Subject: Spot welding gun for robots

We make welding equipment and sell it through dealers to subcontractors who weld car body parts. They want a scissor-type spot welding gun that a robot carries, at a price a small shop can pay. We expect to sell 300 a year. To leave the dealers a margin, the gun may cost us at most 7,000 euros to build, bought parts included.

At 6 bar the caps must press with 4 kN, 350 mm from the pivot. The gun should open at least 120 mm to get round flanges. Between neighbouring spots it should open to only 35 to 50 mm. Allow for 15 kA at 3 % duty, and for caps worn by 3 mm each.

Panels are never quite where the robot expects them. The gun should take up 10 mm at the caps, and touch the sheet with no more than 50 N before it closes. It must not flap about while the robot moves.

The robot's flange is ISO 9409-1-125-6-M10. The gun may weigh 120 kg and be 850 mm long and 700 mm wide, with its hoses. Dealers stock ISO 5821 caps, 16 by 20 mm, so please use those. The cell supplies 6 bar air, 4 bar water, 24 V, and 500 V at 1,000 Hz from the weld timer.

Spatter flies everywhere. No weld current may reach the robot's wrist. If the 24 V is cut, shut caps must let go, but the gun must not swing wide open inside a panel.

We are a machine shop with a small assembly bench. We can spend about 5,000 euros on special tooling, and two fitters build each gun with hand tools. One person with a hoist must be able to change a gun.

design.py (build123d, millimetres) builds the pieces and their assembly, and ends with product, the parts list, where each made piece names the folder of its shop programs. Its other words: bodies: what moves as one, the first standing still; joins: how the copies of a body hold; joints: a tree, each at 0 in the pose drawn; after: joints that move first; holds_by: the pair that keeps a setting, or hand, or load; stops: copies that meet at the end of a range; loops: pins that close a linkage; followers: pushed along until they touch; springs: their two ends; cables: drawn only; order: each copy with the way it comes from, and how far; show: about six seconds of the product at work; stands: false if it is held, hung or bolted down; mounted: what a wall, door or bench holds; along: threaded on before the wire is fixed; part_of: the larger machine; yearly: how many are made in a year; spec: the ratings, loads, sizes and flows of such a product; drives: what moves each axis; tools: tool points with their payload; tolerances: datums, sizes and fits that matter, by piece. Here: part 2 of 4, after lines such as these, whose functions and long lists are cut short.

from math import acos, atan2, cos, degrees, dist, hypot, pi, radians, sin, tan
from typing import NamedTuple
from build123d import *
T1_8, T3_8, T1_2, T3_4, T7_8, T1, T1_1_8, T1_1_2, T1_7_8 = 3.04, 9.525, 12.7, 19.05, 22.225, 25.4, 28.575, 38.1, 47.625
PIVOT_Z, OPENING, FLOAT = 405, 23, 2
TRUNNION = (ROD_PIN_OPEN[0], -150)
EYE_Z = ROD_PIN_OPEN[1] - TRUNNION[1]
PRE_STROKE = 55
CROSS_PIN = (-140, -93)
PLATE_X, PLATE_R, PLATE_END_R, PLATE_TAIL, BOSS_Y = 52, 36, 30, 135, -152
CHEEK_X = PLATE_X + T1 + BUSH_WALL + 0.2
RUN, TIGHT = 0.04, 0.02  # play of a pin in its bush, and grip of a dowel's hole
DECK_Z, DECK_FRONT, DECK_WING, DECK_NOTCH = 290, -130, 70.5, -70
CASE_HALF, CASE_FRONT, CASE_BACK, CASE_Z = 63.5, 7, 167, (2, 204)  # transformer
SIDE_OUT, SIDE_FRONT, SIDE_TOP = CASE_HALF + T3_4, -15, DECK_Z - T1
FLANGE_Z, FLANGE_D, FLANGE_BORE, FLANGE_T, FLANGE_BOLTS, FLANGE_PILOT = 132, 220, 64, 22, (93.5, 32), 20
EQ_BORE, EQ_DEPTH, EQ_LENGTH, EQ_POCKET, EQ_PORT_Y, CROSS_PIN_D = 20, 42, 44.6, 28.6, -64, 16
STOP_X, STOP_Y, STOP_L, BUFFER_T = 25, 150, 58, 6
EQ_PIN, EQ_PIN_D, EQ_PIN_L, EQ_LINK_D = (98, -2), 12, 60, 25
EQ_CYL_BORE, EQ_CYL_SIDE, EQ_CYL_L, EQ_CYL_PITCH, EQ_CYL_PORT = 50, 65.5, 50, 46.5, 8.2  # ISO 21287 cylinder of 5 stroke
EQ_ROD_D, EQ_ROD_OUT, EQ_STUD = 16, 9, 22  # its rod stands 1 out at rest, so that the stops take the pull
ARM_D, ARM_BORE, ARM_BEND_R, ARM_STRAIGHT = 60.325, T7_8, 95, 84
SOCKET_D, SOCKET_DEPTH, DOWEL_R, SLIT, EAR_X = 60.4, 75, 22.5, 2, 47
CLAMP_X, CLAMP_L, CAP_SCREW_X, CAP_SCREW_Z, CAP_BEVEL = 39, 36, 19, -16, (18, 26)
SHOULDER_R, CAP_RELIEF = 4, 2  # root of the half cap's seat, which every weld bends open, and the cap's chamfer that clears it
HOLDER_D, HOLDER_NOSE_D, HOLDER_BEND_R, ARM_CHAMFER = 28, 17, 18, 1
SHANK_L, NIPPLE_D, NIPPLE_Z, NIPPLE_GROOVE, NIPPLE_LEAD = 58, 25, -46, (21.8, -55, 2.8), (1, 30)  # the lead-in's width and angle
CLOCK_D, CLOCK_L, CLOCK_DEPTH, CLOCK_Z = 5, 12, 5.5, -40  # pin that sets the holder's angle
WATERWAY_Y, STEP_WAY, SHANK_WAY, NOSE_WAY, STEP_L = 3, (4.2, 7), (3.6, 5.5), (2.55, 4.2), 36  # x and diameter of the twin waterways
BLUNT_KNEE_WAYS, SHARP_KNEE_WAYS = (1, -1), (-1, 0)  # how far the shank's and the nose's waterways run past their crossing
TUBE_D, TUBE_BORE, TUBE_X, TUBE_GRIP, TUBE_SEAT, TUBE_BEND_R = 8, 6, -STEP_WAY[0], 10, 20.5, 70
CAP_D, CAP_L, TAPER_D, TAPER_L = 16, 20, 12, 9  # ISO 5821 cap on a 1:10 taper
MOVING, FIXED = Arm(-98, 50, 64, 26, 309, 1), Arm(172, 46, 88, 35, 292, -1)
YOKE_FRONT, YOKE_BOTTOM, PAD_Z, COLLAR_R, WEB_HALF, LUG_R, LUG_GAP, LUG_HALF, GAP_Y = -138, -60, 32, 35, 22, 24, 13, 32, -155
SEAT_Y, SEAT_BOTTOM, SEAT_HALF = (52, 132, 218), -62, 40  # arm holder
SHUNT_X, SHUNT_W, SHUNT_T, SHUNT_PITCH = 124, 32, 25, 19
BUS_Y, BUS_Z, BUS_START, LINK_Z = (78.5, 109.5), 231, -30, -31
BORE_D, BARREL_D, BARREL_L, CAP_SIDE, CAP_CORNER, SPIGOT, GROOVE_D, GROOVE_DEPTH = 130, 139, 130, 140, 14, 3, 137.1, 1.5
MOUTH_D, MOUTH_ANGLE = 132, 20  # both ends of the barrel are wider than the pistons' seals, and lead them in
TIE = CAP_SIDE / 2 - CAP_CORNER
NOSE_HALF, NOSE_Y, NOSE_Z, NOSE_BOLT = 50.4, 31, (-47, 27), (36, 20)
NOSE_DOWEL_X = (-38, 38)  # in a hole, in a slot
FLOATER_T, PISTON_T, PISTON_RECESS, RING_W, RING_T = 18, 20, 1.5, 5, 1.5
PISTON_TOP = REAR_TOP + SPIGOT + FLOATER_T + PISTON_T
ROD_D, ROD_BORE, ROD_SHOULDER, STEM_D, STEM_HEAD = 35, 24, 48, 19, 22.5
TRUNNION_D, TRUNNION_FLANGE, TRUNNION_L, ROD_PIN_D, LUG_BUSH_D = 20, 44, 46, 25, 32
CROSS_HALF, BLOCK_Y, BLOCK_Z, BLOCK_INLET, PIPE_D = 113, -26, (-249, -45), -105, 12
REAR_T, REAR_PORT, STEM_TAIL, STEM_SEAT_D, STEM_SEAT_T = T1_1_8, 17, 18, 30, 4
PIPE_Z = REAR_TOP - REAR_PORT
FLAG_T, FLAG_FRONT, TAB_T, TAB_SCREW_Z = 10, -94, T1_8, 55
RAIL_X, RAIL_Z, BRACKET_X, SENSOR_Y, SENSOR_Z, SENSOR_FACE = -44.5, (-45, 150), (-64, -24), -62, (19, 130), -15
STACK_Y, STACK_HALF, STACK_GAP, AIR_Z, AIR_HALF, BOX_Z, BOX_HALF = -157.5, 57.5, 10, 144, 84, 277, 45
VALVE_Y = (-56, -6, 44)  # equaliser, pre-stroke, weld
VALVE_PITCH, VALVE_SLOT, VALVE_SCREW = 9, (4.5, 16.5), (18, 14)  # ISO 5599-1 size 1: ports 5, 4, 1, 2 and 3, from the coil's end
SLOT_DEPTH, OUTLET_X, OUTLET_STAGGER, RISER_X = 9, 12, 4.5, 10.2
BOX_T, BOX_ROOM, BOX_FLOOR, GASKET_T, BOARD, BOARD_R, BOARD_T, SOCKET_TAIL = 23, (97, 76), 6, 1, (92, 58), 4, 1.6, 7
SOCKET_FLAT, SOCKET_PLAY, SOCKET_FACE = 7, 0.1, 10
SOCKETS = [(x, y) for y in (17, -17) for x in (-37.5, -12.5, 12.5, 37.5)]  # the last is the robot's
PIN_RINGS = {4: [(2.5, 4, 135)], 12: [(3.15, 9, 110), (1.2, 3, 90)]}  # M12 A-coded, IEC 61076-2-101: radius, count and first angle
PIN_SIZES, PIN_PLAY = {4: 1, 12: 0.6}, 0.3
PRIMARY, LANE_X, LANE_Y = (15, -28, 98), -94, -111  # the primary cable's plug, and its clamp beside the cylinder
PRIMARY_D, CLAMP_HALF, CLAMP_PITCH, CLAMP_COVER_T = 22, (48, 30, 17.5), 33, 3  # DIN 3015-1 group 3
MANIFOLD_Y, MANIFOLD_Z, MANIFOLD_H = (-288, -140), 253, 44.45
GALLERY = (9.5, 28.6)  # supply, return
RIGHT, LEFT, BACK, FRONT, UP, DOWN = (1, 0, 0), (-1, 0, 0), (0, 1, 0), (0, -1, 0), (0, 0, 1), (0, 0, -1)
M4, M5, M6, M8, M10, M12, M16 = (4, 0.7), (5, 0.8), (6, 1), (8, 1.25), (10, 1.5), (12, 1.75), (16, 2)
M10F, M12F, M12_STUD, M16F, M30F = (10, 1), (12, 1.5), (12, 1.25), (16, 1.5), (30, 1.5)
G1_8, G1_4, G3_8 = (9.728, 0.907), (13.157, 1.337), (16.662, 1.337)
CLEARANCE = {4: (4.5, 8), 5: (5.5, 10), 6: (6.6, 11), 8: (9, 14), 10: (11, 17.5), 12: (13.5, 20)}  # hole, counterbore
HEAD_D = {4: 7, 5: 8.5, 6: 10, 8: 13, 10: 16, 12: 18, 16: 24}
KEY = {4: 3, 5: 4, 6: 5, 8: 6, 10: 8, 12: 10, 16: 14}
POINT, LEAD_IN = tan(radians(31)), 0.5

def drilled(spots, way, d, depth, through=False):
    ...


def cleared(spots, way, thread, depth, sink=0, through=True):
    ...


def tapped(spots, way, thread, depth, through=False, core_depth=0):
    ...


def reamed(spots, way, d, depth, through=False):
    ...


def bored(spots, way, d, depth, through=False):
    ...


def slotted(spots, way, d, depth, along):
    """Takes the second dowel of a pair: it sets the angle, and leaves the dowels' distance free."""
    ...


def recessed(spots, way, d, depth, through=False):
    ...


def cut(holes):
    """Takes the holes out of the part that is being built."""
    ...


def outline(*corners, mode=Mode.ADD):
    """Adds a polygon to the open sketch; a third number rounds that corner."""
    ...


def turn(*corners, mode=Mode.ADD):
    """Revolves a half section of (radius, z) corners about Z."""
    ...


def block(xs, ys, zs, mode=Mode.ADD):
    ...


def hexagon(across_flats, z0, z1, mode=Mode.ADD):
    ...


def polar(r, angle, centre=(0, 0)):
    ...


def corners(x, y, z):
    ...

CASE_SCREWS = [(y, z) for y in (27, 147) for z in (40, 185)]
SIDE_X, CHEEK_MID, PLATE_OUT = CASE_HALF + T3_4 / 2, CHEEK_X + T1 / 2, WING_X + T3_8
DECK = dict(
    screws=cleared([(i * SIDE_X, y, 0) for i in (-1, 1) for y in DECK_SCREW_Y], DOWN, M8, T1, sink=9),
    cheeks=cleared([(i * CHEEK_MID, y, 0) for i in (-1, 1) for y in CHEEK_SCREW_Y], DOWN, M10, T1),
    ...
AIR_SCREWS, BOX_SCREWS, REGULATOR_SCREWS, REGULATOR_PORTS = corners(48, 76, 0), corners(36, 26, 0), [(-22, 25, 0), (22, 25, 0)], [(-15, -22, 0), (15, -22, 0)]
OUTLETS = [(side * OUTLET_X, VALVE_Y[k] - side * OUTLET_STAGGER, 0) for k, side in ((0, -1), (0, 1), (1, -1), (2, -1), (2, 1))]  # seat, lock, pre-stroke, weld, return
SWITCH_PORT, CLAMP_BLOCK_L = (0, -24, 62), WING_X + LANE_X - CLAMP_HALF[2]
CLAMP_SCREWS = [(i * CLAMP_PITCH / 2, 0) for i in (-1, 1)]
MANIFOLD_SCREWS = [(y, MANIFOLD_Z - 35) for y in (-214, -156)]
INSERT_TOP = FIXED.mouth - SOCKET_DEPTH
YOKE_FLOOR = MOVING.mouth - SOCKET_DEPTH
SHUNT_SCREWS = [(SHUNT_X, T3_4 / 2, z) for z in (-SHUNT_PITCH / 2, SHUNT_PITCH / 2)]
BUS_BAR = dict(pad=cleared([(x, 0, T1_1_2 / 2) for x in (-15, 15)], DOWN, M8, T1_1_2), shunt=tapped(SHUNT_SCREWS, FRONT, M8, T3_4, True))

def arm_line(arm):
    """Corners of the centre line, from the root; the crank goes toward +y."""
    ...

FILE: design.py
def arm_holes(arm):
    return dict(
        socket=bored([(0, arm.crank, arm.length)], DOWN, HOLDER_D, -NIPPLE_Z),
        seal=bored([(0, arm.crank, arm.length + NIPPLE_Z)], DOWN, NIPPLE_D, SHANK_L + NIPPLE_Z)._replace(lead=0),
        dowel=drilled([(0, -DOWEL_R, 0)], UP, 8.2, 9),
        screws=cleared([(x, arm.crank - ARM_D / 2, arm.length + CAP_SCREW_Z) for x in (-CAP_SCREW_X, CAP_SCREW_X)], BACK, M6, ARM_D / 2, sink=ARM_D / 2 - 12))


CLOCK_SLOT = (CLOCK_D + RUN, CLOCK_Z - 1)  # width, and centre of its round end
NIPPLE_LEAD_L = NIPPLE_LEAD[0] / tan(radians(NIPPLE_LEAD[1]))


def make_arm(arm):
    r, seal = ARM_D / 2, NIPPLE_D / 2
    with BuildPart() as chamfers:
        turn((0, NIPPLE_Z), (0, NIPPLE_Z - NIPPLE_LEAD_L), (seal, NIPPLE_Z - NIPPLE_LEAD_L), (seal + NIPPLE_LEAD[0], NIPPLE_Z))
        turn((r - ARM_CHAMFER - 1, 1), (r + 1, -ARM_CHAMFER - 1), (r + 1, 1))
    with BuildPart() as p:
        with BuildLine() as line:
            FilletPolyline(*arm_line(arm), radius=ARM_BEND_R)
        with BuildSketch():
            Circle(r)
            Circle(ARM_BORE / 2, mode=Mode.SUBTRACT)
        sweep(path=line.wire())
        cut(arm_holes(arm).values())
        with Locations(arm_line(arm)[-1]):
            add(chamfers.part, mode=Mode.SUBTRACT)
        with BuildSketch(Plane.YZ):  # seat of the half cap
            with Locations((arm.crank, arm.length)):
                outline((0, 0), (0, -CLAMP_L, SHOULDER_R), (ARM_D, -CLAMP_L), (ARM_D, 0))
        extrude(amount=ARM_D, both=True, mode=Mode.SUBTRACT)
        with BuildSketch(Plane.XZ.offset(-arm.crank - seal)):  # takes the holder's pin; milled from outside, it shows under the cap
            with Locations((0, arm.length + CLOCK_SLOT[1])):
                SlotCenterPoint((0, CLOCK_L / 2), (0, 0), CLOCK_SLOT[0])
        extrude(amount=-r, mode=Mode.SUBTRACT)
    return p.part


def make_moving_arm():
    return make_arm(MOVING)


def make_fixed_arm():
    return make_arm(FIXED)


CAP_GAP = 1
ARM_CAP = dict(screws=tapped([(x, CAP_GAP, CAP_SCREW_Z) for x in (-CAP_SCREW_X, CAP_SCREW_X)], BACK, M6, CAP_BEVEL[1] - 4, True))


def make_arm_cap(holes=ARM_CAP, relieved=True):
    """Bevelled half cap that clamps the holder in the arm's end."""
    low = 0.5 - CLAMP_L
    with BuildPart() as p:
        turn((HOLDER_D / 2, low), (ARM_D / 2, low), (ARM_D / 2, 0), (HOLDER_D / 2, 0))
        with BuildSketch(Plane.YZ):
            outline((CAP_GAP, low), (CAP_BEVEL[1], low), (CAP_BEVEL[0], 0), (CAP_GAP, 0))
        extrude(amount=ARM_D, both=True, mode=Mode.INTERSECT)
        if relieved:
            chamfer(p.edges().group_by(Axis.Z)[0].group_by(Axis.Y)[0], CAP_RELIEF)
        cut(holes.values())
    return p.part


def cap_seat(arm):
    """Place of the cap's open end on the holder, z toward the tip."""
    way = Vector(0, sin(radians(arm.bend)), cos(radians(arm.bend)))
    return Plane(Vector(0, 0, arm.rise) + way * (arm.nose - CAP_L), x_dir=RIGHT, z_dir=way)


SEAT_GAP = 3  # lets a key under the cap, also when its taper is worn


def holder_holes(arm):
    """Feed at -x and return at +x: each is a stepped hole up the shank and a hole down the nose, which meet inside the knee."""
    seat, slant = cap_seat(arm), WATERWAY_Y / sin(radians(arm.bend))
    shank_past, nose_past = SHARP_KNEE_WAYS if arm.bend > 90 else BLUNT_KNEE_WAYS  # the sharp knee's outer wall comes nearer to the shank's holes
    return dict(
        tube=recessed([(TUBE_X, WATERWAY_Y, -SHANK_L)], UP, TUBE_D, TUBE_GRIP),
        step=recessed([(i * STEP_WAY[0], WATERWAY_Y, -SHANK_L) for i in (-1, 1)], UP, STEP_WAY[1], STEP_L),
        shank=drilled([(i * SHANK_WAY[0], WATERWAY_Y, STEP_L - SHANK_L) for i in (-1, 1)], UP, SHANK_WAY[1], round(SHANK_L - STEP_L + arm.rise + shank_past)),
        nose=drilled([tuple(seat.from_local_coords((i * NOSE_WAY[0], 0, TAPER_L))) for i in (-1, 1)], tuple(-seat.z_dir), NOSE_WAY[1], int(arm.nose - CAP_L + TAPER_L - slant + nose_past)),
        pin=reamed([(0, (HOLDER_D - RUN) / 2, CLOCK_Z)], FRONT, CLOCK_D - TIGHT, CLOCK_DEPTH)._replace(lead=0))


def holder_line(arm):
    """Centre line of the body, from the shank to the cap's seat."""
    seat = cap_seat(arm)
    with BuildLine(mode=Mode.PRIVATE) as centre:
        FilletPolyline((0, 0, 0), (0, 0, arm.rise), seat.origin - seat.z_dir * SEAT_GAP, radius=HOLDER_BEND_R)
    return centre.wire()


def holder_radius(t):
    return ((1 - t) * (HOLDER_D - RUN) + t * HOLDER_NOSE_D) / 2


def make_holder(arm, holes=None):
    """Cranked electrode holder that tapers from its shank to the cap; there is no shoulder where it leaves the arm and is bent most."""
    seat, centre, (groove_d, groove_z, groove_w) = cap_seat(arm), holder_line(arm), NIPPLE_GROOVE
    r, shank, step = (NIPPLE_D - RUN) / 2, holder_radius(0), NIPPLE_Z + LEAD_IN
    start = (arm.rise - HOLDER_BEND_R * tan(radians(arm.bend / 2))) / centre.length
    knee = [start + HOLDER_BEND_R * radians(arm.bend) / centre.length * k / 6 for k in range(7)]
    with BuildPart() as taper:
        turn((0, -SEAT_GAP), (TAPER_D / 2 + SEAT_GAP / 20, -SEAT_GAP), (TAPER_D / 2 - TAPER_L / 20, TAPER_L), (0, TAPER_L))
    with BuildPart() as p:
        for stations in ([0, knee[0]], knee, [knee[-1], 1]):
            for t in stations:
                with BuildSketch(Plane(centre @ t, x_dir=RIGHT, z_dir=centre % t)):
                    Circle(holder_radius(t))
            loft()
        turn((0, -SHANK_L), (r - LEAD_IN, -SHANK_L), (r, LEAD_IN - SHANK_L), (r, groove_z), (groove_d / 2, groove_z), (groove_d / 2, groove_z + groove_w), (r, groove_z + groove_w),
             (r, step), (shank, step), (shank, 0), (0, 0))
        with Locations(seat):
            add(taper.part)
        cut((holder_holes(arm) if holes is None else holes).values())
    return p.part


def make_moving_holder():
    return make_holder(MOVING)


def make_fixed_holder():
    return make_holder(FIXED)


def make_arm_tube(arm):
    """Takes the cold water from the root to the holder, in which it is pushed home first; the warm water comes back round it."""
    _, knee, crank, _ = arm_line(arm)
    x, y = TUBE_X, arm.crank + WATERWAY_Y
    with BuildPart() as p:
        with BuildLine() as line:
            FilletPolyline((0, 0, -TUBE_SEAT), knee, (x, y, crank[2]), (x, y, arm.length - SHANK_L + TUBE_GRIP), radius=TUBE_BEND_R)
        with BuildSketch(Plane.XY.offset(-TUBE_SEAT)):
            Circle(TUBE_D / 2)
            Circle(TUBE_BORE / 2, mode=Mode.SUBTRACT)
        sweep(path=line.wire())
    return p.part


# ---------------------------------------------------------------- weld cylinder
NOSE = dict(
    scraper=recessed([(0, 0, NOSE_Z[1])], DOWN, ROD_D + 10, 5),
    bush=bored([(0, 0, NOSE_Z[1] - 5)], DOWN, ROD_D + 4, 30),
    rod=recessed([(0, 0, NOSE_Z[0])], UP, ROD_D + 1, NOSE_Z[1] - NOSE_Z[0] - 35, True),
    screws=cleared(corners(*NOSE_BOLT, NOSE_Z[1]), DOWN, M8, NOSE_Z[1] - NOSE_Z[0]),
    dowel=reamed([(NOSE_DOWEL_X[0], 0, NOSE_Z[0])], UP, 6, 10),
    dowel_slot=slotted([(NOSE_DOWEL_X[1], 0, NOSE_Z[0])], UP, 6, 10, RIGHT),
    right=bored([(NOSE_HALF, 0, 0)], LEFT, TRUNNION_D + 3, 21),
    left=bored([(-NOSE_HALF, 0, 0)], RIGHT, TRUNNION_D + 3, 21),
    rail=tapped([(RAIL_X, -NOSE_Y, z) for z in (-35, -15)], BACK, M5, 12))


def make_cylinder_nose(holes=NOSE):
    """Guides the rod and hangs the cylinder on its trunnions."""
    with BuildPart() as p:
        block((-NOSE_HALF, NOSE_HALF), (-NOSE_Y, NOSE_Y), NOSE_Z)
        fillet(p.edges().filter_by(Axis.Z), 2)
        cut(holes.values())
    return p.part


BLOCK_SCREW_Y, BLOCK_SCREW_Z = (-7.5, 7.5), NOSE_Z[0] - T1_2 / 2
CROSS_PLATE = dict(
    rod=bored([(0, 0, 0)], DOWN, ROD_D + 0.4, T1_2, True),
    screws=cleared(corners(*NOSE_BOLT, 0), DOWN, M8, T1_2),
    dowels=reamed([(x, 0, 0) for x in NOSE_DOWEL_X], DOWN, 6 - TIGHT, T1_2, True),
    right=tapped([(CROSS_HALF, BLOCK_Y + y, -T1_2 / 2) for y in BLOCK_SCREW_Y], LEFT, M5, 14),
    left=tapped([(-CROSS_HALF, BLOCK_Y + y, -T1_2 / 2) for y in BLOCK_SCREW_Y], RIGHT, M5, 14))


def make_cross_plate(holes=CROSS_PLATE):
    with BuildPart() as p:
        with BuildSketch():
            half = [(CROSS_HALF, -38.5), (CROSS_HALF, -10, 3), (NOSE_HALF + 10, NOSE_Y, 10)]
            outline(*half, *[(-c[0], *c[1:]) for c in half[::-1]])
        extrude(amount=-T1_2)
        cut(holes.values())
    return p.part


def make_end_cap(thickness, holes):
    """Square cap below z = 0, with a spigot for the barrel and a seal groove round it."""
    r = (MOUTH_D - 0.1) / 2
    with BuildPart() as p:
        with BuildSketch():
            RectangleRounded(CAP_SIDE, CAP_SIDE, CAP_CORNER)
        extrude(amount=-thickness)
        turn((0, 0), (r, 0), (r, SPIGOT - LEAD_IN), (r - LEAD_IN, SPIGOT), (0, SPIGOT))
        turn((r, 0), (GROOVE_D / 2, 0), (GROOVE_D / 2, -GROOVE_DEPTH), (r, -GROOVE_DEPTH), mode=Mode.SUBTRACT)
        cut(holes.values())
    return p.part


CYLINDER_HEAD = dict(  # drawn spigot up
    rod=bored([(0, 0, SPIGOT)], DOWN, ROD_D + 0.4, T7_8 + SPIGOT, True),
    seal=bored([(0, 0, -T7_8)], UP, ROD_D + 10, 7.5),
    ties=tapped(corners(TIE, TIE, 0), DOWN, M10, T7_8, True),
    screws=tapped(corners(*NOSE_BOLT, -T7_8), UP, M8, 16),
    dowel=reamed([(-NOSE_DOWEL_X[0], 0, -T7_8)], UP, 6, 10),
    dowel_slot=slotted([(-NOSE_DOWEL_X[1], 0, -T7_8)], UP, 6, 10, RIGHT),
    port=tapped([(0, CAP_SIDE / 2, -T7_8 / 2)], FRONT, G1_4, 10, core_depth=22),
    airway=drilled([(0, 48, SPIGOT)], DOWN, 8, SPIGOT + T7_8 / 2))
REAR_CAP = dict(
    ties=cleared(corners(TIE, TIE, -REAR_T), UP, M10, REAR_T, sink=13.5),
    seat=bored([(0, 0, SPIGOT)], DOWN, STEM_SEAT_D, STEM_SEAT_T),
    stem=tapped([(0, 0, SPIGOT - STEM_SEAT_T)], DOWN, M16F, STEM_TAIL - STEM_SEAT_T + 2.5, core_depth=STEM_TAIL + 2),
    pre_stroke=drilled([(40, BLOCK_Y, SPIGOT)], DOWN, 8, SPIGOT + REAR_PORT),
    left=reamed([(-CAP_SIDE / 2, BLOCK_Y, -REAR_PORT)], RIGHT, PIPE_D, 10),
    left_way=drilled([(-CAP_SIDE / 2 + 10, BLOCK_Y, -REAR_PORT)], RIGHT, 8, CAP_SIDE / 2 - 10),
    right=reamed([(CAP_SIDE / 2, BLOCK_Y, -REAR_PORT)], LEFT, PIPE_D, 10),
    right_way=drilled([(CAP_SIDE / 2 - 10, BLOCK_Y, -REAR_PORT)], LEFT, 8, 20),
    sensing=tapped([(0, -CAP_SIDE / 2, -20)], BACK, G1_8, 8, core_depth=CAP_SIDE / 2))  # joins the left way to the stem, and taps it for the pressure switch


def make_cylinder_head(holes=CYLINDER_HEAD):
    return make_end_cap(T7_8, holes)


def make_rear_cap(holes=REAR_CAP):
    return make_end_cap(REAR_T, holes)


MOUTH_L = SPIGOT + (MOUTH_D - BORE_D) / 2 / tan(radians(MOUTH_ANGLE))


def make_barrel():
    end = [(BORE_D / 2, MOUTH_L), (MOUTH_D / 2, SPIGOT), (MOUTH_D / 2, 0.3), (MOUTH_D / 2 + 0.3, 0), (BARREL_D / 2, 0)]
    with BuildPart() as p:
        turn(*end, *[(r, BARREL_L - z) for r, z in end[::-1]])
    return p.part


RING_Z, SEAL_Z, SEAL_W, SEAL_ROOT = 2, 9, 5.8, 121.6  # piston grooves


def piston_rim(thickness):
    r, ring, seal = (BORE_D - 0.6) / 2, BORE_D / 2 - RING_T, SEAL_ROOT / 2
    return [(54, PISTON_RECESS), (54, 0), (r - LEAD_IN, 0), (r, LEAD_IN), (r, RING_Z), (ring, RING_Z), (ring, RING_Z + RING_W), (r, RING_Z + RING_W),
            (r, SEAL_Z), (seal, SEAL_Z), (seal, SEAL_Z + SEAL_W), (r, SEAL_Z + SEAL_W), (r, thickness - LEAD_IN), (r - LEAD_IN, thickness)]


PISTON_HOLES = dict(spanner=drilled([(x, 0, PISTON_T) for x in (-40, 40)], DOWN, 6, 7))


def make_piston(holes=PISTON_HOLES):
    """Drawn up to the rod's shoulder with a pin spanner; anaerobic compound locks and seals the thread."""
    with BuildPart() as p:
        turn((M30F[0] / 2, PISTON_RECESS), *piston_rim(PISTON_T), (M30F[0] / 2, PISTON_T))
        cut(holes.values())
    return p.part


STEM_SEAL_Z, STEM_SEAL_W, STEM_SEAL_ROOT, STEM_PLAY = 8, 3.3, 23.2, 0.5


def make_floating_piston():
    """Guided by its rim alone: only its seal touches the stem."""
    r, groove = (STEM_D + STEM_PLAY) / 2, STEM_SEAL_ROOT / 2
    with BuildPart() as p:
        turn((r, PISTON_RECESS + LEAD_IN), (r + LEAD_IN, PISTON_RECESS), *piston_rim(FLOATER_T), (r, FLOATER_T),
             (r, STEM_SEAL_Z + STEM_SEAL_W), (groove, STEM_SEAL_Z + STEM_SEAL_W), (groove, STEM_SEAL_Z), (r, STEM_SEAL_Z))
    return p.part


STEM_L, STEM_FLATS, STEM_BORE = FLOATER_T + PRE_STROKE, 19, 8


def make_stem():
    """Its head ends the pre-stroke; its bore takes the weld air past the floating piston. The thread runs out inside the seat, with no relief,
    and is drawn up to 15 kN, twice the piston's pull; anaerobic compound locks and seals it."""
    r, thread, head = (STEM_D - RUN) / 2, M16F[0] / 2, STEM_HEAD / 2
    with BuildPart() as p:
        turn((STEM_BORE / 2, -STEM_TAIL), (thread - 1, -STEM_TAIL), (thread, 1 - STEM_TAIL), (thread, 0), (r - LEAD_IN, 0), (r, 1.5), (r, STEM_L),
             (head, STEM_L), (head, STEM_L + 7.5), (head - LEAD_IN, STEM_L + 8), (STEM_BORE / 2, STEM_L + 8))
        for side in (-1, 1):
            block((-head, head), (side * STEM_FLATS / 2, side * head), (STEM_L + 3, STEM_L + 8), Mode.SUBTRACT)
    return p.part


def make_stem_seat():
    """Centres the stem in the rear cap, and spreads its shoulder's load on the aluminium."""
    r, rim = (M16F[0] + RUN) / 2, (STEM_SEAT_D - RUN) / 2
    with BuildPart() as p:
        turn((r, -STEM_SEAT_T), (rim - LEAD_IN, -STEM_SEAT_T), (rim, LEAD_IN - STEM_SEAT_T), (rim, 0), (r + 0.2, 0), (r, -0.2))
    return p.part


ROD_L, ROD_TAIL, ROD_STUD, ROD_HOLLOW = ROD_SHOULDER - PISTON_TOP, PISTON_T - PISTON_RECESS, 30, 68
ROD_FLATS, ROD_FLATS_L = 30, 13
ROD = dict(hollow=drilled([(0, 0, -ROD_TAIL)], UP, ROD_BORE, ROD_HOLLOW))


def make_rod(holes=ROD, flats=(-1, 1)):
    r, tail, stud = (ROD_D - RUN) / 2, M30F[0] / 2, M16F[0] / 2
    with BuildPart() as p:
        turn((0, -ROD_TAIL), (tail - 1, -ROD_TAIL), (tail, 1 - ROD_TAIL), (tail, -3), (tail - 1.1, -3), (tail - 1.1, 0), (r, 0), (r, ROD_L - 3), (r - 1, ROD_L),
             (stud, ROD_L), (stud, ROD_L + ROD_STUD - 1), (stud - 1, ROD_L + ROD_STUD), (0, ROD_L + ROD_STUD))
        for side in flats:
            block((-r, r), (side * ROD_FLATS / 2, side * ROD_D), (ROD_L - ROD_FLATS_L, ROD_L), Mode.SUBTRACT)
        cut(holes.values())
    return p.part


EYE_FOOT, EYE_HALF, EYE_TOP, EYE_FRONT = ROD_SHOULDER + FLAG_T - EYE_Z, 11, 24, -20
ROD_EYE = dict(
    pin=bored([(EYE_HALF, 0, 0)], LEFT, ROD_PIN_D, 2 * EYE_HALF, True),
    rod=tapped([(0, 0, EYE_FOOT)], UP, M16F, 22),
    top=tapped([(0, 0, EYE_TOP)], DOWN, M8, EYE_TOP - ROD_PIN_D / 2 + 2, True),
    front=tapped([(0, EYE_FRONT, 0)], BACK, M8, -EYE_FRONT - ROD_PIN_D / 2 + 2, True))


def make_rod_eye(holes=ROD_EYE):
    with BuildPart() as p:
        with BuildSketch(Plane.YZ):
            outline((-15, EYE_FOOT), (15, EYE_FOOT), (28, 0, 20), (28, EYE_TOP, 8), (EYE_FRONT, EYE_TOP, 8), (EYE_FRONT, -10, 20))
        extrude(amount=EYE_HALF, both=True)
        cut(holes.values())
    return p.part


ROD_PIN_NECK, NECK_HALF = 22, 4.5


def make_rod_pin():
    """The eye's screws bear in its groove, so that it can't walk out and touch a side plate."""
    r = (ROD_PIN_D - RUN) / 2
    half = [(0, LUG_HALF), (r - 1, LUG_HALF), (r, LUG_HALF - 1), (r, NECK_HALF), (ROD_PIN_NECK / 2, NECK_HALF)]
    with BuildPart() as p:
        turn(*half, *[(x, -z) for x, z in half[::-1]])
    return p.part


FLAG = dict(rod=drilled([(0, 0, FLAG_T)], DOWN, M16F[0] + 0.5, FLAG_T, True), tab=tapped([(0, FLAG_FRONT, TAB_SCREW_Z - ROD_SHOULDER)], BACK, M6, 12))


def make_sensor_flag(holes=FLAG):
    """Rides on the rod; its top edge reaches the upper sensor at the end of the pre-stroke."""
    with BuildPart() as p:
        with BuildSketch(Plane.YZ):
            outline((16, 0), (16, FLAG_T), (-27, FLAG_T, 6), (-27, 33, 2), (FLAG_FRONT, 26, 8), (FLAG_FRONT, -8, 2), (-52, -8, 4), (-38, 0, 10))
        extrude(amount=T1 / 2, both=True)
        cut(holes.values())
    return p.part


def make_angle(thickness, width, leg, height, way):
    """Bent sheet: the outer corner is the Z axis, one leg runs toward way in x, the other toward way in y."""
    with BuildPart() as p:
        with BuildSketch():
            outline((0, 0, 2 * thickness), (way * width, 0), (way * width, way * thickness), (way * thickness, way * thickness, thickness), (way * thickness, way * leg), (0, way * leg))
        extrude(amount=height)
    return p.part


TAB_Z, TAB_W, TAB_WING, TAB_NECK, TAB_SLOT = (4, 32, 68), T1, 52, 6.2, 16
TAB_SLOT_Z = TAB_SCREW_Z - TAB_Z[0] - 2


def make_flag_tab():
    """Adjustable target for the lower sensor."""
    with BuildPart() as p:
        add(make_angle(TAB_T, TAB_W, TAB_WING, TAB_Z[1] - TAB_Z[0], 1))
        block((TAB_NECK, TAB_W), (0, TAB_T), (0, TAB_Z[2] - TAB_Z[0]))
        with BuildSketch(Plane.XZ):
            with Locations((T1 / 2, TAB_SLOT_Z)):
                SlotOverall(TAB_SLOT, CLEARANCE[6][0], rotation=90)
        extrude(amount=-TAB_T, mode=Mode.SUBTRACT)
    return p.part


BRACKET_SCREW_Z, RAIL_FRONT, BRACKET_LEG = (17, 66, 88, 141), -NOSE_Y - T3_8, 36
SENSOR_RAIL = dict(screws=cleared([(0, -T3_8, z) for _, _, z in NOSE["rail"].spots], BACK, M5, T3_8), bracket=tapped([(0, -T3_8, z) for z in BRACKET_SCREW_Z], BACK, M5, T3_8, True))
SENSOR_BRACKET = dict(
    screws=cleared([(RAIL_X - BRACKET_X[1], -T1_8, z) for z in BRACKET_SCREW_Z], BACK, M5, T1_8),
    sensors=drilled([(0, SENSOR_Y - RAIL_FRONT, z) for z in SENSOR_Z], LEFT, 18.5, T1_8, True))


def make_sensor_rail(holes=SENSOR_RAIL):
    with BuildPart() as p:
        block((-T3_4 / 2, T3_4 / 2), (-T3_8, 0), RAIL_Z)
        cut(holes.values())
    return p.part


def make_sensor_bracket(holes=SENSOR_BRACKET):
    with BuildPart() as p:
        add(make_angle(T1_8, BRACKET_X[1] - BRACKET_X[0], BRACKET_LEG, RAIL_Z[1], -1))
        cut(holes.values())
    return p.part


BLOCK_HALF = T1_1_8 / 2
PORT_BLOCK = dict(  # drawn for the right side
    screws=cleared([(BLOCK_HALF, y, BLOCK_SCREW_Z) for y in BLOCK_SCREW_Y], LEFT, M5, T1_1_8, sink=5.5),
    gallery=tapped([(0, 0, BLOCK_Z[0])], UP, G1_4, 10, core_depth=BLOCK_INLET - BLOCK_Z[0] - 2),
    pipe=reamed([(-BLOCK_HALF, 0, PIPE_Z)], RIGHT, PIPE_D, 11),
    inlet=tapped([(-BLOCK_HALF, 0, BLOCK_INLET - 4)], RIGHT, G1_4, 8, core_depth=BLOCK_HALF),
    top=tapped([(0, 0, BLOCK_Z[1])], DOWN, M6, 10))


def make_port_block(holes=PORT_BLOCK):
    """Takes air from a throttle elbow down to the rear cap."""
    with BuildPart() as p:
        block((-BLOCK_HALF, BLOCK_HALF), (-BLOCK_HALF, BLOCK_HALF), BLOCK_Z)
        cut(holes.values())
    return p.part


PIPE_HALF, PIPE_SEAL, PIPE_BORE = (CROSS_HALF - CAP_SIDE / 2) / 2, 3, 7


def make_air_pipe():
    r, s = (PIPE_D - 0.06) / 2, PIPE_HALF - 0.1
    half = [(r - LEAD_IN, s + 8), (r, s + 7.5), (r, s + PIPE_SEAL + 2), (4.8, s + PIPE_SEAL + 2), (4.8, s + PIPE_SEAL), (r, s + PIPE_SEAL), (r, s), (7.5, s)]
    with BuildPart() as p:
        turn((PIPE_BORE / 2, s + 8), *half, *[(x, -z) for x, z in half[::-1]], (PIPE_BORE / 2, -s - 8))
    return p.part


# ---------------------------------------------------------------- air, signals and water
VALVE_SCREWS = [(x, y + row, T1_1_8) for row in VALVE_Y for x, y, _ in corners(*VALVE_SCREW, 0)]
VALVE_PORTS = [(k * VALVE_PITCH, 0) for k in range(-2, 3)]
SUPPLY_Y, SUPPLY_Z, EXHAUST_Z, LOCK_Y = (VALVE_Y[0] + VALVE_Y[1]) / 2, 17, 21, OUTLETS[1][1]
AIR_BLOCK = dict(
    screws=cleared([(x, y, T1_1_8) for x, y, _ in AIR_SCREWS], DOWN, M6, T1_1_8, sink=6.5),
    valves=tapped(VALVE_SCREWS, DOWN, M5, 9),
    outlets=tapped(OUTLETS, UP, G1_4, 8.5, core_depth=11),
    risers=recessed([(x * RISER_X / OUTLET_X, y, 0) for x, y, _ in OUTLETS], UP, 8, 24),  # from the outlets into ports 2 and 4
    lower_gallery=tapped([(0, -AIR_HALF, 18.5)], BACK, M10F, 10, core_depth=AIR_HALF + 4),  # through every port 1
    upper_gallery=tapped([(0, AIR_HALF, 18.5)], FRONT, M10F, 10, core_depth=AIR_HALF + 4),
    branch=tapped([(OUTLET_X + 2, -AIR_HALF, 9)], BACK, G1_4, 10.5, core_depth=12.5),
    branch_way=recessed([(OUTLET_X + 1, -AIR_HALF, 11.5)], BACK, 6, AIR_HALF + LOCK_Y),
    inlet=tapped([(STACK_HALF, SUPPLY_Y, SUPPLY_Z)], LEFT, G3_8, 10)._replace(core=15),
    inlet_way=drilled([(STACK_HALF - 13, SUPPLY_Y, SUPPLY_Z)], LEFT, 11, STACK_HALF - 14),
    front_exhausts=tapped([(STACK_HALF, y, EXHAUST_Z) for y in VALVE_Y], LEFT, G1_8, 8, core_depth=STACK_HALF - 2 * VALVE_PITCH - 0.5),  # into ports 3
    rear_exhausts=tapped([(-STACK_HALF, y, EXHAUST_Z) for y in VALVE_Y], RIGHT, G1_8, 8, core_depth=STACK_HALF - 2 * VALVE_PITCH - 0.5))  # into ports 5


def valve_ports(rows, z, depth):
    """Takes a valve's five slots out of the face at z, for each row."""
    with BuildSketch(Plane.XY.offset(z), mode=Mode.PRIVATE) as slots:
        with Locations(*[(x, y + row) for row in rows for x, y in VALVE_PORTS]):
            SlotOverall(VALVE_SLOT[1], VALVE_SLOT[0], rotation=90)
    extrude(slots.sketch, depth, mode=Mode.SUBTRACT)


def make_air_block(holes=AIR_BLOCK, slots=True):
    """Sub-base for three ISO 5599-1 size 1 valves; their moulded gaskets seal round the slots."""
    with BuildPart() as p:
        block((-STACK_HALF, STACK_HALF), (-AIR_HALF, AIR_HALF), (0, T1_1_8))
        if slots:
            valve_ports(VALVE_Y, T1_1_8, -SLOT_DEPTH)
        cut(holes.values())
    return p.part


LID_SCREWS = corners(53, 34, 0)

JUNCTION_BOX = dict(
    screws=cleared([(x, y, BOX_FLOOR) for x, y, _ in BOX_SCREWS], DOWN, M6, BOX_FLOOR),
    lid=tapped([(x, y, BOX_T) for x, y, _ in LID_SCREWS], DOWN, M4, 10),
    spare=tapped([(x, BOX_HALF, 13) for x in (-32, 0, 32)], FRONT, M12F, BOX_HALF - BOX_ROOM[1] / 2, True))
BOX_LID = dict(screws=cleared([(x, y, T1_8) for x, y, _ in LID_SCREWS], DOWN, M4, T1_8))


def make_junction_box(holes=JUNCTION_BOX):
    with BuildPart() as p:
        with BuildSketch():
            RectangleRounded(2 * STACK_HALF, 2 * BOX_HALF, 3)
        extrude(amount=BOX_T)
        with BuildSketch(Plane.XY.offset(BOX_FLOOR)):
            RectangleRounded(*BOX_ROOM, 6)
        extrude(amount=BOX_T, mode=Mode.SUBTRACT)
        cut(holes.values())
    return p.part


def socket_section(play):
    """A socket's thread with its flat, which sets its angle."""
    with BuildSketch(mode=Mode.PRIVATE) as section:
        Circle(M16F[0] / 2 + play)
        with Locations((0, SOCKET_FLAT + play)):
            Rectangle(M16F[0], 4, align=(Align.CENTER, Align.MIN), mode=Mode.SUBTRACT)
    return section.sketch


def make_box_lid(holes=BOX_LID):
    with BuildPart() as p:
        with BuildSketch():
            RectangleRounded(2 * STACK_HALF, 2 * BOX_HALF, 3)
            with Locations(*SOCKETS):
                add(socket_section(SOCKET_PLAY), mode=Mode.SUBTRACT)
        extrude(amount=T1_8)
        cut(holes.values())
    return p.part


def make_box_gasket():
    with BuildPart() as p:
        with BuildSketch():
            RectangleRounded(2 * STACK_HALF, 2 * BOX_HALF, 3)
            RectangleRounded(*BOX_ROOM, 6, mode=Mode.SUBTRACT)
            with Locations(*[c[:2] for c in LID_SCREWS]):
                Circle(CLEARANCE[4][0] / 2, mode=Mode.SUBTRACT)
        extrude(amount=GASKET_T)
    return p.part


def socket_pins(count):
    """In the order of their numbers, which run clockwise on a female socket's mating face; the keyway lies between 1 and 2, toward the flat."""
    return [polar(r, first - 360 * k / n) for r, n, first in PIN_RINGS[count] for k in range(n)]


SOCKET_PINS = [4] * (len(SOCKETS) - 1) + [12]


def make_board():
    """Hangs on the sockets' pins, and is soldered once their nuts are tight."""
    with BuildPart() as p:
        with BuildSketch():
            RectangleRounded(*BOARD, BOARD_R)
            for (x, y), count in zip(SOCKETS, SOCKET_PINS):
                with Locations(*[(x + a, y + b) for a, b in socket_pins(count)]):
                    Circle((PIN_SIZES[count] + PIN_PLAY) / 2, mode=Mode.SUBTRACT)
        extrude(amount=BOARD_T)
    return p.part


GALLERY_Z = -21
BRANCHES = [(GALLERY[0], -268, 0), (GALLERY[0], -228, 0), (GALLERY[1], -164, 0)]
MAINS = [(GALLERY[0], -276, -MANIFOLD_H), (GALLERY[1], -250, -MANIFOLD_H)]
LOOPS = [(GALLERY[0], -238, -MANIFOLD_H), (GALLERY[1], -228, -MANIFOLD_H)]  # the moving arm's hoses come in from below, in loops that pay out as the jaw shuts
MANIFOLD = dict(
    galleries=tapped([(x, MANIFOLD_Y[1], GALLERY_Z) for x in GALLERY], FRONT, G1_4, 10.5, core_depth=140),
    tails=tapped(BRANCHES, DOWN, G1_4, 9),
    branches=drilled(BRANCHES, DOWN, 8, -GALLERY_Z),
    elbow=tapped([(MANIFOLD_H, -270, GALLERY_Z + 4)], LEFT, G1_4, 11, core_depth=15),
    mains=tapped(MAINS + LOOPS, UP, G1_4, 10),
    risers=drilled(MAINS + LOOPS, UP, 8, MANIFOLD_H + GALLERY_Z),
    screws=cleared([(MANIFOLD_H, y, z - MANIFOLD_Z) for y, z in MANIFOLD_SCREWS], LEFT, M6, MANIFOLD_H, sink=7.5))


def make_water_manifold(holes=MANIFOLD):
    with BuildPart() as p:
        block((0, MANIFOLD_H), MANIFOLD_Y, (-MANIFOLD_H, 0))
        cut(holes.values())
    return p.part


# ---------------------------------------------------------------- bought parts
def make_tube(bore, d, length):
    with BuildPart() as p:
        turn((bore / 2, 0), (d / 2, 0), (d / 2, length), (bore / 2, length))
    return p.part


def make_cap_screw(d, length):
    r, head = d / 2, HEAD_D[d] / 2
    with BuildPart() as p:
        turn((0, -length), (r - 0.6, -length), (r, 0.6 - length), (r, 0), (head, 0), (head, 0.9 * d), (head - 0.1 * d, d), (0, d))
        hexagon(KEY[d], 0.45 * d, d, Mode.SUBTRACT)
    return p.part


def make_button_screw(d, length):
    r, head, high = d / 2, {5: 4.75, 6: 5.25}[d], 0.55 * d
    with BuildPart() as p:
        turn((0, -length), (r - 0.6, -length), (r, 0.6 - length), (r, 0), (head, 0), (head, 0.15 * high), (0.85 * head, 0.55 * high), (0.5 * head, high), (0, high))
        hexagon(KEY[d] - 1, 0.3 * high, high, Mode.SUBTRACT)
    return p.part


def make_dowel(d, length):
    r, c = d / 2, d / 10
    with BuildPart() as p:
        turn((0, 0), (r - c, 0), (r, c), (r, length - c), (r - c, length), (0, length))
    return p.part


def make_nut(d, across_flats, high):
    with BuildPart() as p:
        hexagon(across_flats, 0, high)
        Cylinder(d / 2, 2 * high, mode=Mode.SUBTRACT)
    return p.part


def make_o_ring(bore, cord):
    with BuildPart() as p:
        Torus((bore + cord) / 2, cord / 2)
    return p.part


def make_stop_screw():
    with BuildPart() as p:
        turn((0, -STOP_L - 12), (4.4, -STOP_L - 12), (5, -STOP_L - 11.4), (5, -12), (0, -12))
        hexagon(16, -12, -BUFFER_T)
    return p.part


def make_stop_buffer():  # cushions the gun, and keeps weld current out of the deck
    with BuildPart() as p:
        turn((0, -BUFFER_T), (7.5, -BUFFER_T), (7.5, -1), (6.5, 0), (0, 0))
    return p.part


EQ_CYLINDER = dict(
    screws=drilled(corners(EQ_CYL_PITCH / 2, EQ_CYL_PITCH / 2, EQ_CYL_L), DOWN, 6.8, EQ_CYL_L, True),
    ports=tapped([(-EQ_CYL_SIDE / 2, 0, z) for z in (EQ_CYL_PORT, EQ_CYL_L - EQ_CYL_PORT)], RIGHT, G1_8, 7.5),  # seat, lock
    rod=recessed([(0, 0, EQ_CYL_L)], DOWN, EQ_ROD_D + 0.06, EQ_CYL_L - 2 * EQ_CYL_PORT))


def make_equaliser_cylinder():
    with BuildPart() as p:
        with BuildSketch():
            RectangleRounded(EQ_CYL_SIDE, EQ_CYL_SIDE, 6.5)
        extrude(amount=EQ_CYL_L)
        cut(EQ_CYLINDER.values())
    return p.part


def make_equaliser_rod():
    """Its shoulder lies at z = 0."""
    r, stud, foot = EQ_ROD_D / 2, M12_STUD[0] / 2, 2 * EQ_CYL_PORT + 1.5 - EQ_CYL_L - EQ_ROD_OUT
    with BuildPart() as p:
        turn((0, foot), (r, foot), (r, 0), (stud, 0), (stud, EQ_STUD - 1), (stud - 1, EQ_STUD), (0, EQ_STUD))
        for side in (-1, 1):
            block((side * 6.5, side * r), (-r, r), (-7, 0), Mode.SUBTRACT)
    return p.part


def make_clamp_half():
    """Its face lies on z = 0; the bore is a little under the cable's size, and grips it."""
    length, wide, high = CLAMP_HALF
    with BuildPart() as p:
        block((-length / 2, length / 2), (-wide / 2, wide / 2), (0, high))
        Cylinder((PRIMARY_D - 0.5) / 2, wide, rotation=(90, 0, 0), mode=Mode.SUBTRACT)
        cut([cleared([(*spot, high) for spot in CLAMP_SCREWS], DOWN, M6, high)])
    return p.part


def make_clamp_cover():
    with BuildPart() as p:
        block((-CLAMP_HALF[0] / 2, CLAMP_HALF[0] / 2), (-CLAMP_HALF[1] / 2, CLAMP_HALF[1] / 2), (0, CLAMP_COVER_T))
        cut([cleared([(*spot, CLAMP_COVER_T) for spot in CLAMP_SCREWS], DOWN, M6, CLAMP_COVER_T)])
    return p.part


def make_headless_screw(d, length, key):
    with BuildPart() as p:
        turn((0, -length), (d / 2 - 0.6, -length), (d / 2, 0.6 - length), (d / 2, 0), (0, 0))
        hexagon(key, -4, 0, Mode.SUBTRACT)
    return p.part


def make_blanking_plug():
    with BuildPart() as p:
        turn((0, -7), (6, -7), (6, 0), (8.5, 0), (8.5, 2.5), (8, 3), (0, 3))
        hexagon(6, -3, 3, Mode.SUBTRACT)
    return p.part


def barbs(start, length):
    return [corner for k in range(4) for corner in ((5, start + length * (k + 0.3) / 4), (5.6, start + length * (k + 0.3) / 4))] + [(5, start + length)]


TAIL_L, ELBOW_K, ELBOW_L, BARB_L, COLLAR_T = 30, 8.4, 26, 22, 3
MANIFOLD_TAIL, FEED_TAIL = (46, 15, 14), (15, 44, 8)  # height of the bend, reach to the collar, radius of the bend


def make_hose_tail():
    with BuildPart() as p:
        turn((3.75, -8), (G1_4[0] / 2, -8), (G1_4[0] / 2, 0), (5, 0), *barbs(6, 24), (3.75, TAIL_L))
        hexagon(17, 0, 6)
        Cylinder(3.75, 20, mode=Mode.SUBTRACT)
    return p.part


def make_hose_elbow(thread=G1_4, length=9):
    with BuildPart() as tail:
        turn((0, 0), (5, 0), *barbs(7, 19), (0, ELBOW_L))
    with BuildPart() as p:
        block((-7, 7), (-7, 7), (0, ELBOW_K + 7))
        fillet(p.edges().filter_by(Axis.Y).group_by(Axis.Z)[-1], 4)
        turn((0, -length), (thread[0] / 2, -length), (thread[0] / 2, 0), (0, 0))
        with Locations(Plane((0, 0, ELBOW_K), z_dir=RIGHT)):
            add(tail.part)
        cut([drilled([(0, 0, -length)], UP, 6.5, length + ELBOW_K + 1), drilled([(ELBOW_L, 0, ELBOW_K)], LEFT, 7, ELBOW_L)])
    return p.part


def make_bent_tail(high, reach, radius):
    """Push-lock hose tail on a swivelling bend, with a collar for the hose's end."""
    with BuildPart() as tail:
        turn((3.75, 0), (10, 0), (10, COLLAR_T), (5, COLLAR_T), *barbs(COLLAR_T, BARB_L), (3.75, COLLAR_T + BARB_L))
    with BuildPart() as p:
        hexagon(17, 0, 6)
        if high > 2 * radius:  # swivel nut
            hexagon(19, 9, 22)
        Cylinder(3.75, 2 * high, mode=Mode.SUBTRACT)
        turn((3.75, -8), (G1_4[0] / 2, -8), (G1_4[0] / 2, 0), (3.75, 0))
        with BuildLine() as bend:
            FilletPolyline((0, 0, 6), (0, 0, high), (reach, 0, high), radius=radius)
        with BuildSketch(Plane.XY.offset(6)):
            Circle(6)
            Circle(3.75, mode=Mode.SUBTRACT)
        sweep(path=bend.wire())
        with Locations(Plane((reach, 0, high), z_dir=RIGHT)):
            add(tail.part)
    return p.part


class PushIn(NamedTuple):
    """Push-in fittings for one size of tube."""
    body: float
    straight: float  # length of a straight one
    axis: float  # height of an elbow's tube
    reach: float
    insert: float
    orifice: float


PUSH_IN = {6: PushIn(11, 19, 13, 20, 15, 4), 8: PushIn(13, 21, 15, 24, 17, 5.5), 10: PushIn(16.8, 24, 16.5, 27, 20, 7), 12: PushIn(21, 27, 18, 30, 22, 8.4)}
Y_FITTING_L, Y_FITTING_PITCH = 34, 14


def make_push_in_fitting(tube):
    size = PUSH_IN[tube]
    r, top = size.body / 2, size.straight
    with BuildPart() as p:
        turn((0, -7), (G1_4[0] / 2, -7), (G1_4[0] / 2, 0), (r, 0), (r, top - 2.5), (r - 1.2, top - 2.5), (r - 1.2, top - 1.5), (r, top - 1.5), (r, top), (0, top))
        hexagon(17, 0, 5.5)
        cut([recessed([(0, 0, top)], DOWN, tube, size.insert), drilled([(0, 0, -7)], UP, size.orifice + 0.5, 7 + top - size.insert, True)])
    return p.part


def make_y_fitting():
    size, mouths = PUSH_IN[8], [(0, i * Y_FITTING_PITCH / 2, Y_FITTING_L) for i in (-1, 1)]
    with BuildPart() as p:
        turn((0, -7), (G1_4[0] / 2, -7), (G1_4[0] / 2, 0), (0, 0))
        hexagon(17, 0, 8)
        with BuildSketch(Plane.XY.offset(8)):
            SlotCenterToCenter(Y_FITTING_PITCH, size.body, rotation=90)
        extrude(amount=Y_FITTING_L - 8)
        with BuildSketch(Plane.XY.offset(10)):
            SlotCenterToCenter(Y_FITTING_PITCH, 6, rotation=90)
        extrude(amount=5, mode=Mode.SUBTRACT)
        cut([recessed(mouths, DOWN, 8, size.insert), recessed(mouths, DOWN, 6, Y_FITTING_L - 12), recessed([(0, 0, -7)], UP, 6, 19)])
    return p.part


def make_push_in_elbow(thread, across_flats, tube, head=0):
    """head: how far the adjusting screw of a throttle or reducer stands above a plain elbow."""
    size = PUSH_IN[tube]
    r, high, floor = size.body / 2, size.axis + size.body / 2 + 0.5 + head, size.reach - size.insert
    with BuildPart() as p:
        turn((0, -6.5), (thread[0] / 2, -6.5), (thread[0] / 2, 0), (r, 0), (r, high - 1), (r - 1, high), (0, high))
        hexagon(across_flats, 0, 5.5)
        with Locations(Plane((size.reach / 2, 0, size.axis), z_dir=RIGHT)):
            Cylinder(r - 0.2, size.reach)
        cut([recessed([(size.reach, 0, size.axis)], LEFT, tube, size.insert), drilled([(floor, 0, size.axis)], LEFT, size.orifice, floor),
             drilled([(0, 0, -6.5)], UP, size.orifice + 0.2, size.axis + 7.5)])
    return p.part


def make_silencer():
    with BuildPart() as p:
        turn((2.5, -6), (G1_8[0] / 2, -6), (G1_8[0] / 2, 0), (5, 0), (5, 5), (0, 5), (0, 3), (2.5, 3))
        hexagon(13, 0, 4)
        cut([recessed([(0, 0, -6)], UP, 6.5, 9)])
    return p.part


EXHAUST_VALVE = dict(inlet=tapped([(21, 0, 19)], LEFT, G1_4, 8.5), way=drilled([(21, 0, 19)], LEFT, 7, 21), outlet=drilled([(0, 0, -7)], UP, 8, 30))


def make_exhaust_valve():
    """Its diaphragm lets the cylinder blow off through the silencer at its end as soon as that is above the inlet's pressure."""
    with BuildPart() as p:
        turn((0, -7), (G1_4[0] / 2, -7), (G1_4[0] / 2, 0), (9, 0), (9, 7), (12, 7), (12, 31), (9, 31), (9, 48), (0, 48))
        hexagon(19, 0, 6)
        with Locations(Plane((10.5, 0, 19), z_dir=RIGHT)):
            Cylinder(9.5, 21)
        cut(EXHAUST_VALVE.values())
    return p.part


SPINDLE, ON_END = Plane((0, 0, 28), x_dir=RIGHT, z_dir=BACK), (Align.CENTER, Align.CENTER, Align.MIN)


def make_ball_valve():
    with BuildPart() as p:
        turn((4, -8), (G1_4[0] / 2, -8), (G1_4[0] / 2, 0), (4, 0))
        hexagon(20, 0, 46)
        Cylinder(4, 100, mode=Mode.SUBTRACT)
        with Locations(SPINDLE):
            Sphere(7.05, mode=Mode.SUBTRACT)
            Cylinder(2.55, 10, align=ON_END, mode=Mode.SUBTRACT)
    return p.part


def make_ball_valve_lever():
    with BuildPart() as p:
        with Locations(SPINDLE):
            Sphere(7)
            Cylinder(2.5, 20, align=ON_END)
            Cylinder(4, 20, rotation=(0, 90, 0), mode=Mode.SUBTRACT)
        with BuildSketch(SPINDLE.offset(20)):
            outline((-16, -10, 3), (44, -9, 3), (44, 9, 3), (-16, 10, 3))
        extrude(amount=6)
    return p.part


def make_electrode_cap():
    with BuildPart() as p:
        turn((TAPER_D / 2, 0), (CAP_D / 2, 0), (CAP_D / 2, CAP_L, 5.5), (0, CAP_L), (0, 13), (TAPER_D / 2 - 0.55, 11))
    return p.part


def make_rod_seal():
    r = ROD_D / 2
    with BuildPart() as p:
        turn((r, 0), (r + 5, 0), (r + 5.4, 7), (r + 3.8, 7), (r + 2.5, 3.5), (r + 1.2, 7), (r - 0.4, 7))
    return p.part


def make_scraper():
    r = ROD_D / 2
    with BuildPart() as p:
        turn((r + 1, 0), (r + 5.05, 0), (r + 5.05, 5), (r + 2, 5), (r + 0.6, 7), (r - 0.2, 7))
    return p.part


def make_guide_ring():
    with BuildPart() as p:
        add(make_tube(BORE_D - 2 * RING_T, BORE_D - RUN, RING_W - 0.1))
        block((0, BORE_D), (-1, 1), (0, RING_W), Mode.SUBTRACT)
    return p.part


PAD_HIGH, WATER_PORTS = BUS_Z - T1_1_2 / 2 - CASE_Z[1], [(CASE_HALF, y, 60) for y in (70, 105)]
PRIMARY_OUT, THERMOSTAT = (LANE_X + 3 * PRIMARY_D, *PRIMARY[1:]), (-45, CASE_FRONT - 12, 50)  # where the two cables leave
TRANSFORMER = dict(
    right=tapped([(CASE_HALF, *p) for p in CASE_SCREWS], LEFT, M10, 20),
    left=tapped([(-CASE_HALF, *p) for p in CASE_SCREWS], RIGHT, M10, 20),
    water=tapped(WATER_PORTS, LEFT, G1_4, 10, core_depth=40))
TRANSFORMER_PAD = dict(screws=tapped([(x, 0, 0) for x, _, _ in BUS_BAR["pad"].spots], DOWN, M8, 20))


def make_transformer():
    with BuildPart() as p:
        block((-CASE_HALF, CASE_HALF), (CASE_FRONT, CASE_BACK), CASE_Z)
        fillet(p.edges().filter_by(Axis.Z), 6)
        for y in BUS_Y:
            block((BUS_START, -BUS_START), (y - 12, y + 12), (CASE_Z[1] + PAD_HIGH - 30, CASE_Z[1]), Mode.SUBTRACT)
        with BuildSketch(Plane.XZ.offset(-CASE_FRONT)):  # angled primary plug
            with Locations(PRIMARY[::2]):
                RectangleRounded(56, 70, 8)
        extrude(amount=CASE_FRONT - PRIMARY[1] + 20)
        with BuildSketch(Plane(PRIMARY_OUT, z_dir=RIGHT)):
            Circle(17)
        extrude(amount=PRIMARY[0] - PRIMARY_OUT[0])
        with BuildSketch(Plane(THERMOSTAT, z_dir=BACK)):
            Circle(8)
        extrude(amount=CASE_FRONT - THERMOSTAT[1])
        cut([*TRANSFORMER.values(), drilled([(CASE_HALF - 38, WATER_PORTS[0][1], WATER_PORTS[0][2])], BACK, 8, WATER_PORTS[1][1] - WATER_PORTS[0][1])])
    return p.part


def make_transformer_pad():
    with BuildPart() as p:
        block((BUS_START, -BUS_START), (-12, 12), (-30, 0))
        cut(TRANSFORMER_PAD.values())
    return p.part


LUG_HIGH = T1_1_2
SHUNT_END = dict(screws=cleared([(0, SHUNT_T, z) for _, _, z in SHUNT_SCREWS], FRONT, M8, SHUNT_T))


def make_shunt_end():
    """Press-welded end of a stack of copper foil, 800 mm2; its screws go in from this side, where a key reaches them."""
    with BuildPart() as p:
        block((-SHUNT_W / 2, SHUNT_W / 2), (0, SHUNT_T), (-LUG_HIGH / 2, LUG_HIGH / 2))
        cut(SHUNT_END.values())
    return p.part


VALVE_H = 76
VALVE = dict(screws=cleared(corners(*VALVE_SCREW, VALVE_H), DOWN, M5, VALVE_H, sink=29))


def make_valve(coils=1):
    with BuildPart() as p:
        block((-STACK_HALF + 14, STACK_HALF - 14), (-21, 21), (0, VALVE_H))
        fillet(p.edges().filter_by(Axis.X).group_by(Axis.Z)[-1], 3)
        for x in (-STACK_HALF, STACK_HALF - 14):  # end covers
            block((x, x + 14), (-20, 20), (1, 30))
            block((x, x + 14), (-19, 19), (32, VALVE_H - 4))
        with Locations((STACK_HALF - 7, 0, VALVE_H)):  # manual override
            Cylinder(5, 20)
        for z in ((34, 68), (4, 33))[:coils]:  # both coils of a memory valve are at this end, on one plug
            block((-STACK_HALF - 34, -STACK_HALF), (-15, 15), z)
        with Locations((-STACK_HALF - 17, 0, 74)):
            Cylinder(7, 12)
        valve_ports([0], 0, 12)
        cut(VALVE.values())
    return p.part


SWITCH_SCREWS = [(25, -14), (25, 8)]
REGULATOR_HOLES = dict(screws=cleared([(x, y, 32) for x, y, _ in REGULATOR_SCREWS], DOWN, M5, 32), ports=tapped(REGULATOR_PORTS, UP, G1_4, 8),
                       switch=tapped([(*p, 32) for p in SWITCH_SCREWS], DOWN, M4, 9))


def make_regulator():
    with BuildPart() as p:
        block((-30, 30), (-34, 34), (0, 32))
        fillet(p.edges().filter_by(Axis.Z), 3)
        cut(REGULATOR_HOLES.values())
    return p.part


PRESSURE_SWITCH = dict(port=tapped([SWITCH_PORT], BACK, G1_8, 8), screws=cleared([(*p, 62) for p in SWITCH_SCREWS], DOWN, M4, 30, sink=2))


def make_pressure_switch():
    with BuildPart() as p:
        with BuildSketch(Plane.XZ.offset(-SWITCH_PORT[1])):
            outline((-12, 32), (32, 32), (32, 62, 4), (20, 62, 2), (20, 84, 4), (-12, 84, 4))
        extrude(amount=-42)
        cut(PRESSURE_SWITCH.values())
    return p.part


SENSOR_L, M12_CONNECTOR = 60, (12, 1)
SENSOR_PLUG_NUT = recessed([(0, 0, 0)], UP, M12_CONNECTOR[0], 9)._replace(pitch=M12_CONNECTOR[1])


def make_sensor():
    with BuildPart() as p:
        turn((0, 0), (8, 0), (9, -1), (9, 6 - SENSOR_L), (8.2, 6 - SENSOR_L), (8.2, -SENSOR_L), (6, -SENSOR_L), (6, -SENSOR_L - 8), (0, -SENSOR_L - 8))
    return p.part


def make_sensor_plug():
    with BuildPart() as p:
        turn((0, 0), (8.5, 0), (8.5, 4), (7.5, 4), (7.5, 20), (6, 22), (0, 22))
        with Locations(Plane((14, 0, 13), z_dir=RIGHT)):
            Cone(7, 4.5, 28)
        cut([SENSOR_PLUG_NUT])
    return p.part


PLUG_L, COUPLING_HALF = 48, 24


def make_socket(count):
    """Goes through the lid from behind; its flange, with a sealing ring, bears at z = 0."""
    with BuildPart() as p:
        turn((0, -SOCKET_TAIL), (7, -SOCKET_TAIL), (7, -3), (10, -3), (10, 0), (0, 0))
        extrude(socket_section(0), SOCKET_FACE)
        cut([recessed([(0, 0, SOCKET_FACE)], DOWN, M12_CONNECTOR[0], 9)])
        with Locations(*[(x, y, -SOCKET_TAIL - 1.5) for x, y in socket_pins(count)]):
            Cylinder(PIN_SIZES[count] / 2, 3)
    return p.part


def make_plug():
    with BuildPart() as p:
        turn((0, -8.5), (6, -8.5), (6, 0), (8.5, 0), (8.5, 12), (7, 12), (7, 15), (8, 15), (8, 32), (4.5, PLUG_L), (0, PLUG_L))
    return p.part


def make_coupling():
    with BuildPart() as p:
        turn((0, -COUPLING_HALF), (4, -COUPLING_HALF), (7, -12), (11, -8, 3), (11, 14, 5), (4, COUPLING_HALF), (0, COUPLING_HALF))
    return p.part


# ---------------------------------------------------------------- places
def at(origin, z_dir=UP, x_dir=None):
    return Plane(origin, x_dir=x_dir, z_dir=z_dir).location


def aimed(h, x_dir, k=0):
    """Place of an elbow in a port, with its tail toward x_dir."""
    return at(h.spots[k], -Vector(h.way), x_dir)


PIVOT = Pos(0, 0, PIVOT_Z)
JAW = PIVOT * Rot(OPENING, 0, 0)
CYL = PIVOT * Pos(0, *TRUNNION)
ON_DECK = Pos(0, 0, DECK_Z)
ROBOT = Pos(0, CASE_BACK, FLANGE_Z)
ADAPTER = at((0, CASE_BACK + T1, FLANGE_Z), BACK, RIGHT)
CHEEKS = {i: PIVOT * Pos(i * CHEEK_X, 0, 0) for i in (-1, 1)}
PLATES = {i: PIVOT * Pos(i * PLATE_X, 0, 0) for i in (-1, 1)}
TRUNNIONS = [CYL * at((i * (PLATE_X + T1), 0, 0), (i, 0, 0), (0, i, 0)) for i in (-1, 1)]
EQUALISERS = [PIVOT * at((i * CHEEK_MID, CROSS_PIN[0] + CROSS_PIN_D / 2, CROSS_PIN[1]), BACK) for i in (-1, 1)]
EQ_CYL = ON_DECK * Pos(0, EQ_PIN[0], 0)
EQ_ROD = EQ_CYL * Pos(0, 0, EQ_CYL_L + EQ_ROD_OUT)
SUPPORT_SIDES = [Pos(x, 0, 0) for x in (-SIDE_OUT, CASE_HALF)]
STOPS = [PIVOT * Pos(x, y, SEAT_BOTTOM) for x, y, _ in DECK["stops"].spots]
INSERT = PIVOT * Pos(0, FIXED.root, INSERT_TOP)
ROOTS = [JAW * Pos(0, MOVING.root, YOKE_FLOOR), INSERT * Rot(0, 0, 180)]
ENDS = [root * Pos(0, arm.crank, arm.length) for root, arm in zip(ROOTS, (MOVING, FIXED))]
CAPS = [end * cap_seat(arm).location for end, arm in zip(ENDS, (MOVING, FIXED))]
BUS_BARS = [Pos(0, BUS_Y[0], BUS_Z), Pos(0, BUS_Y[1], BUS_Z) * Rot(180, 0, 0)]
LINK = PIVOT * Pos(0, SEAT_Y[2] + T3_4 / 2, LINK_Z)
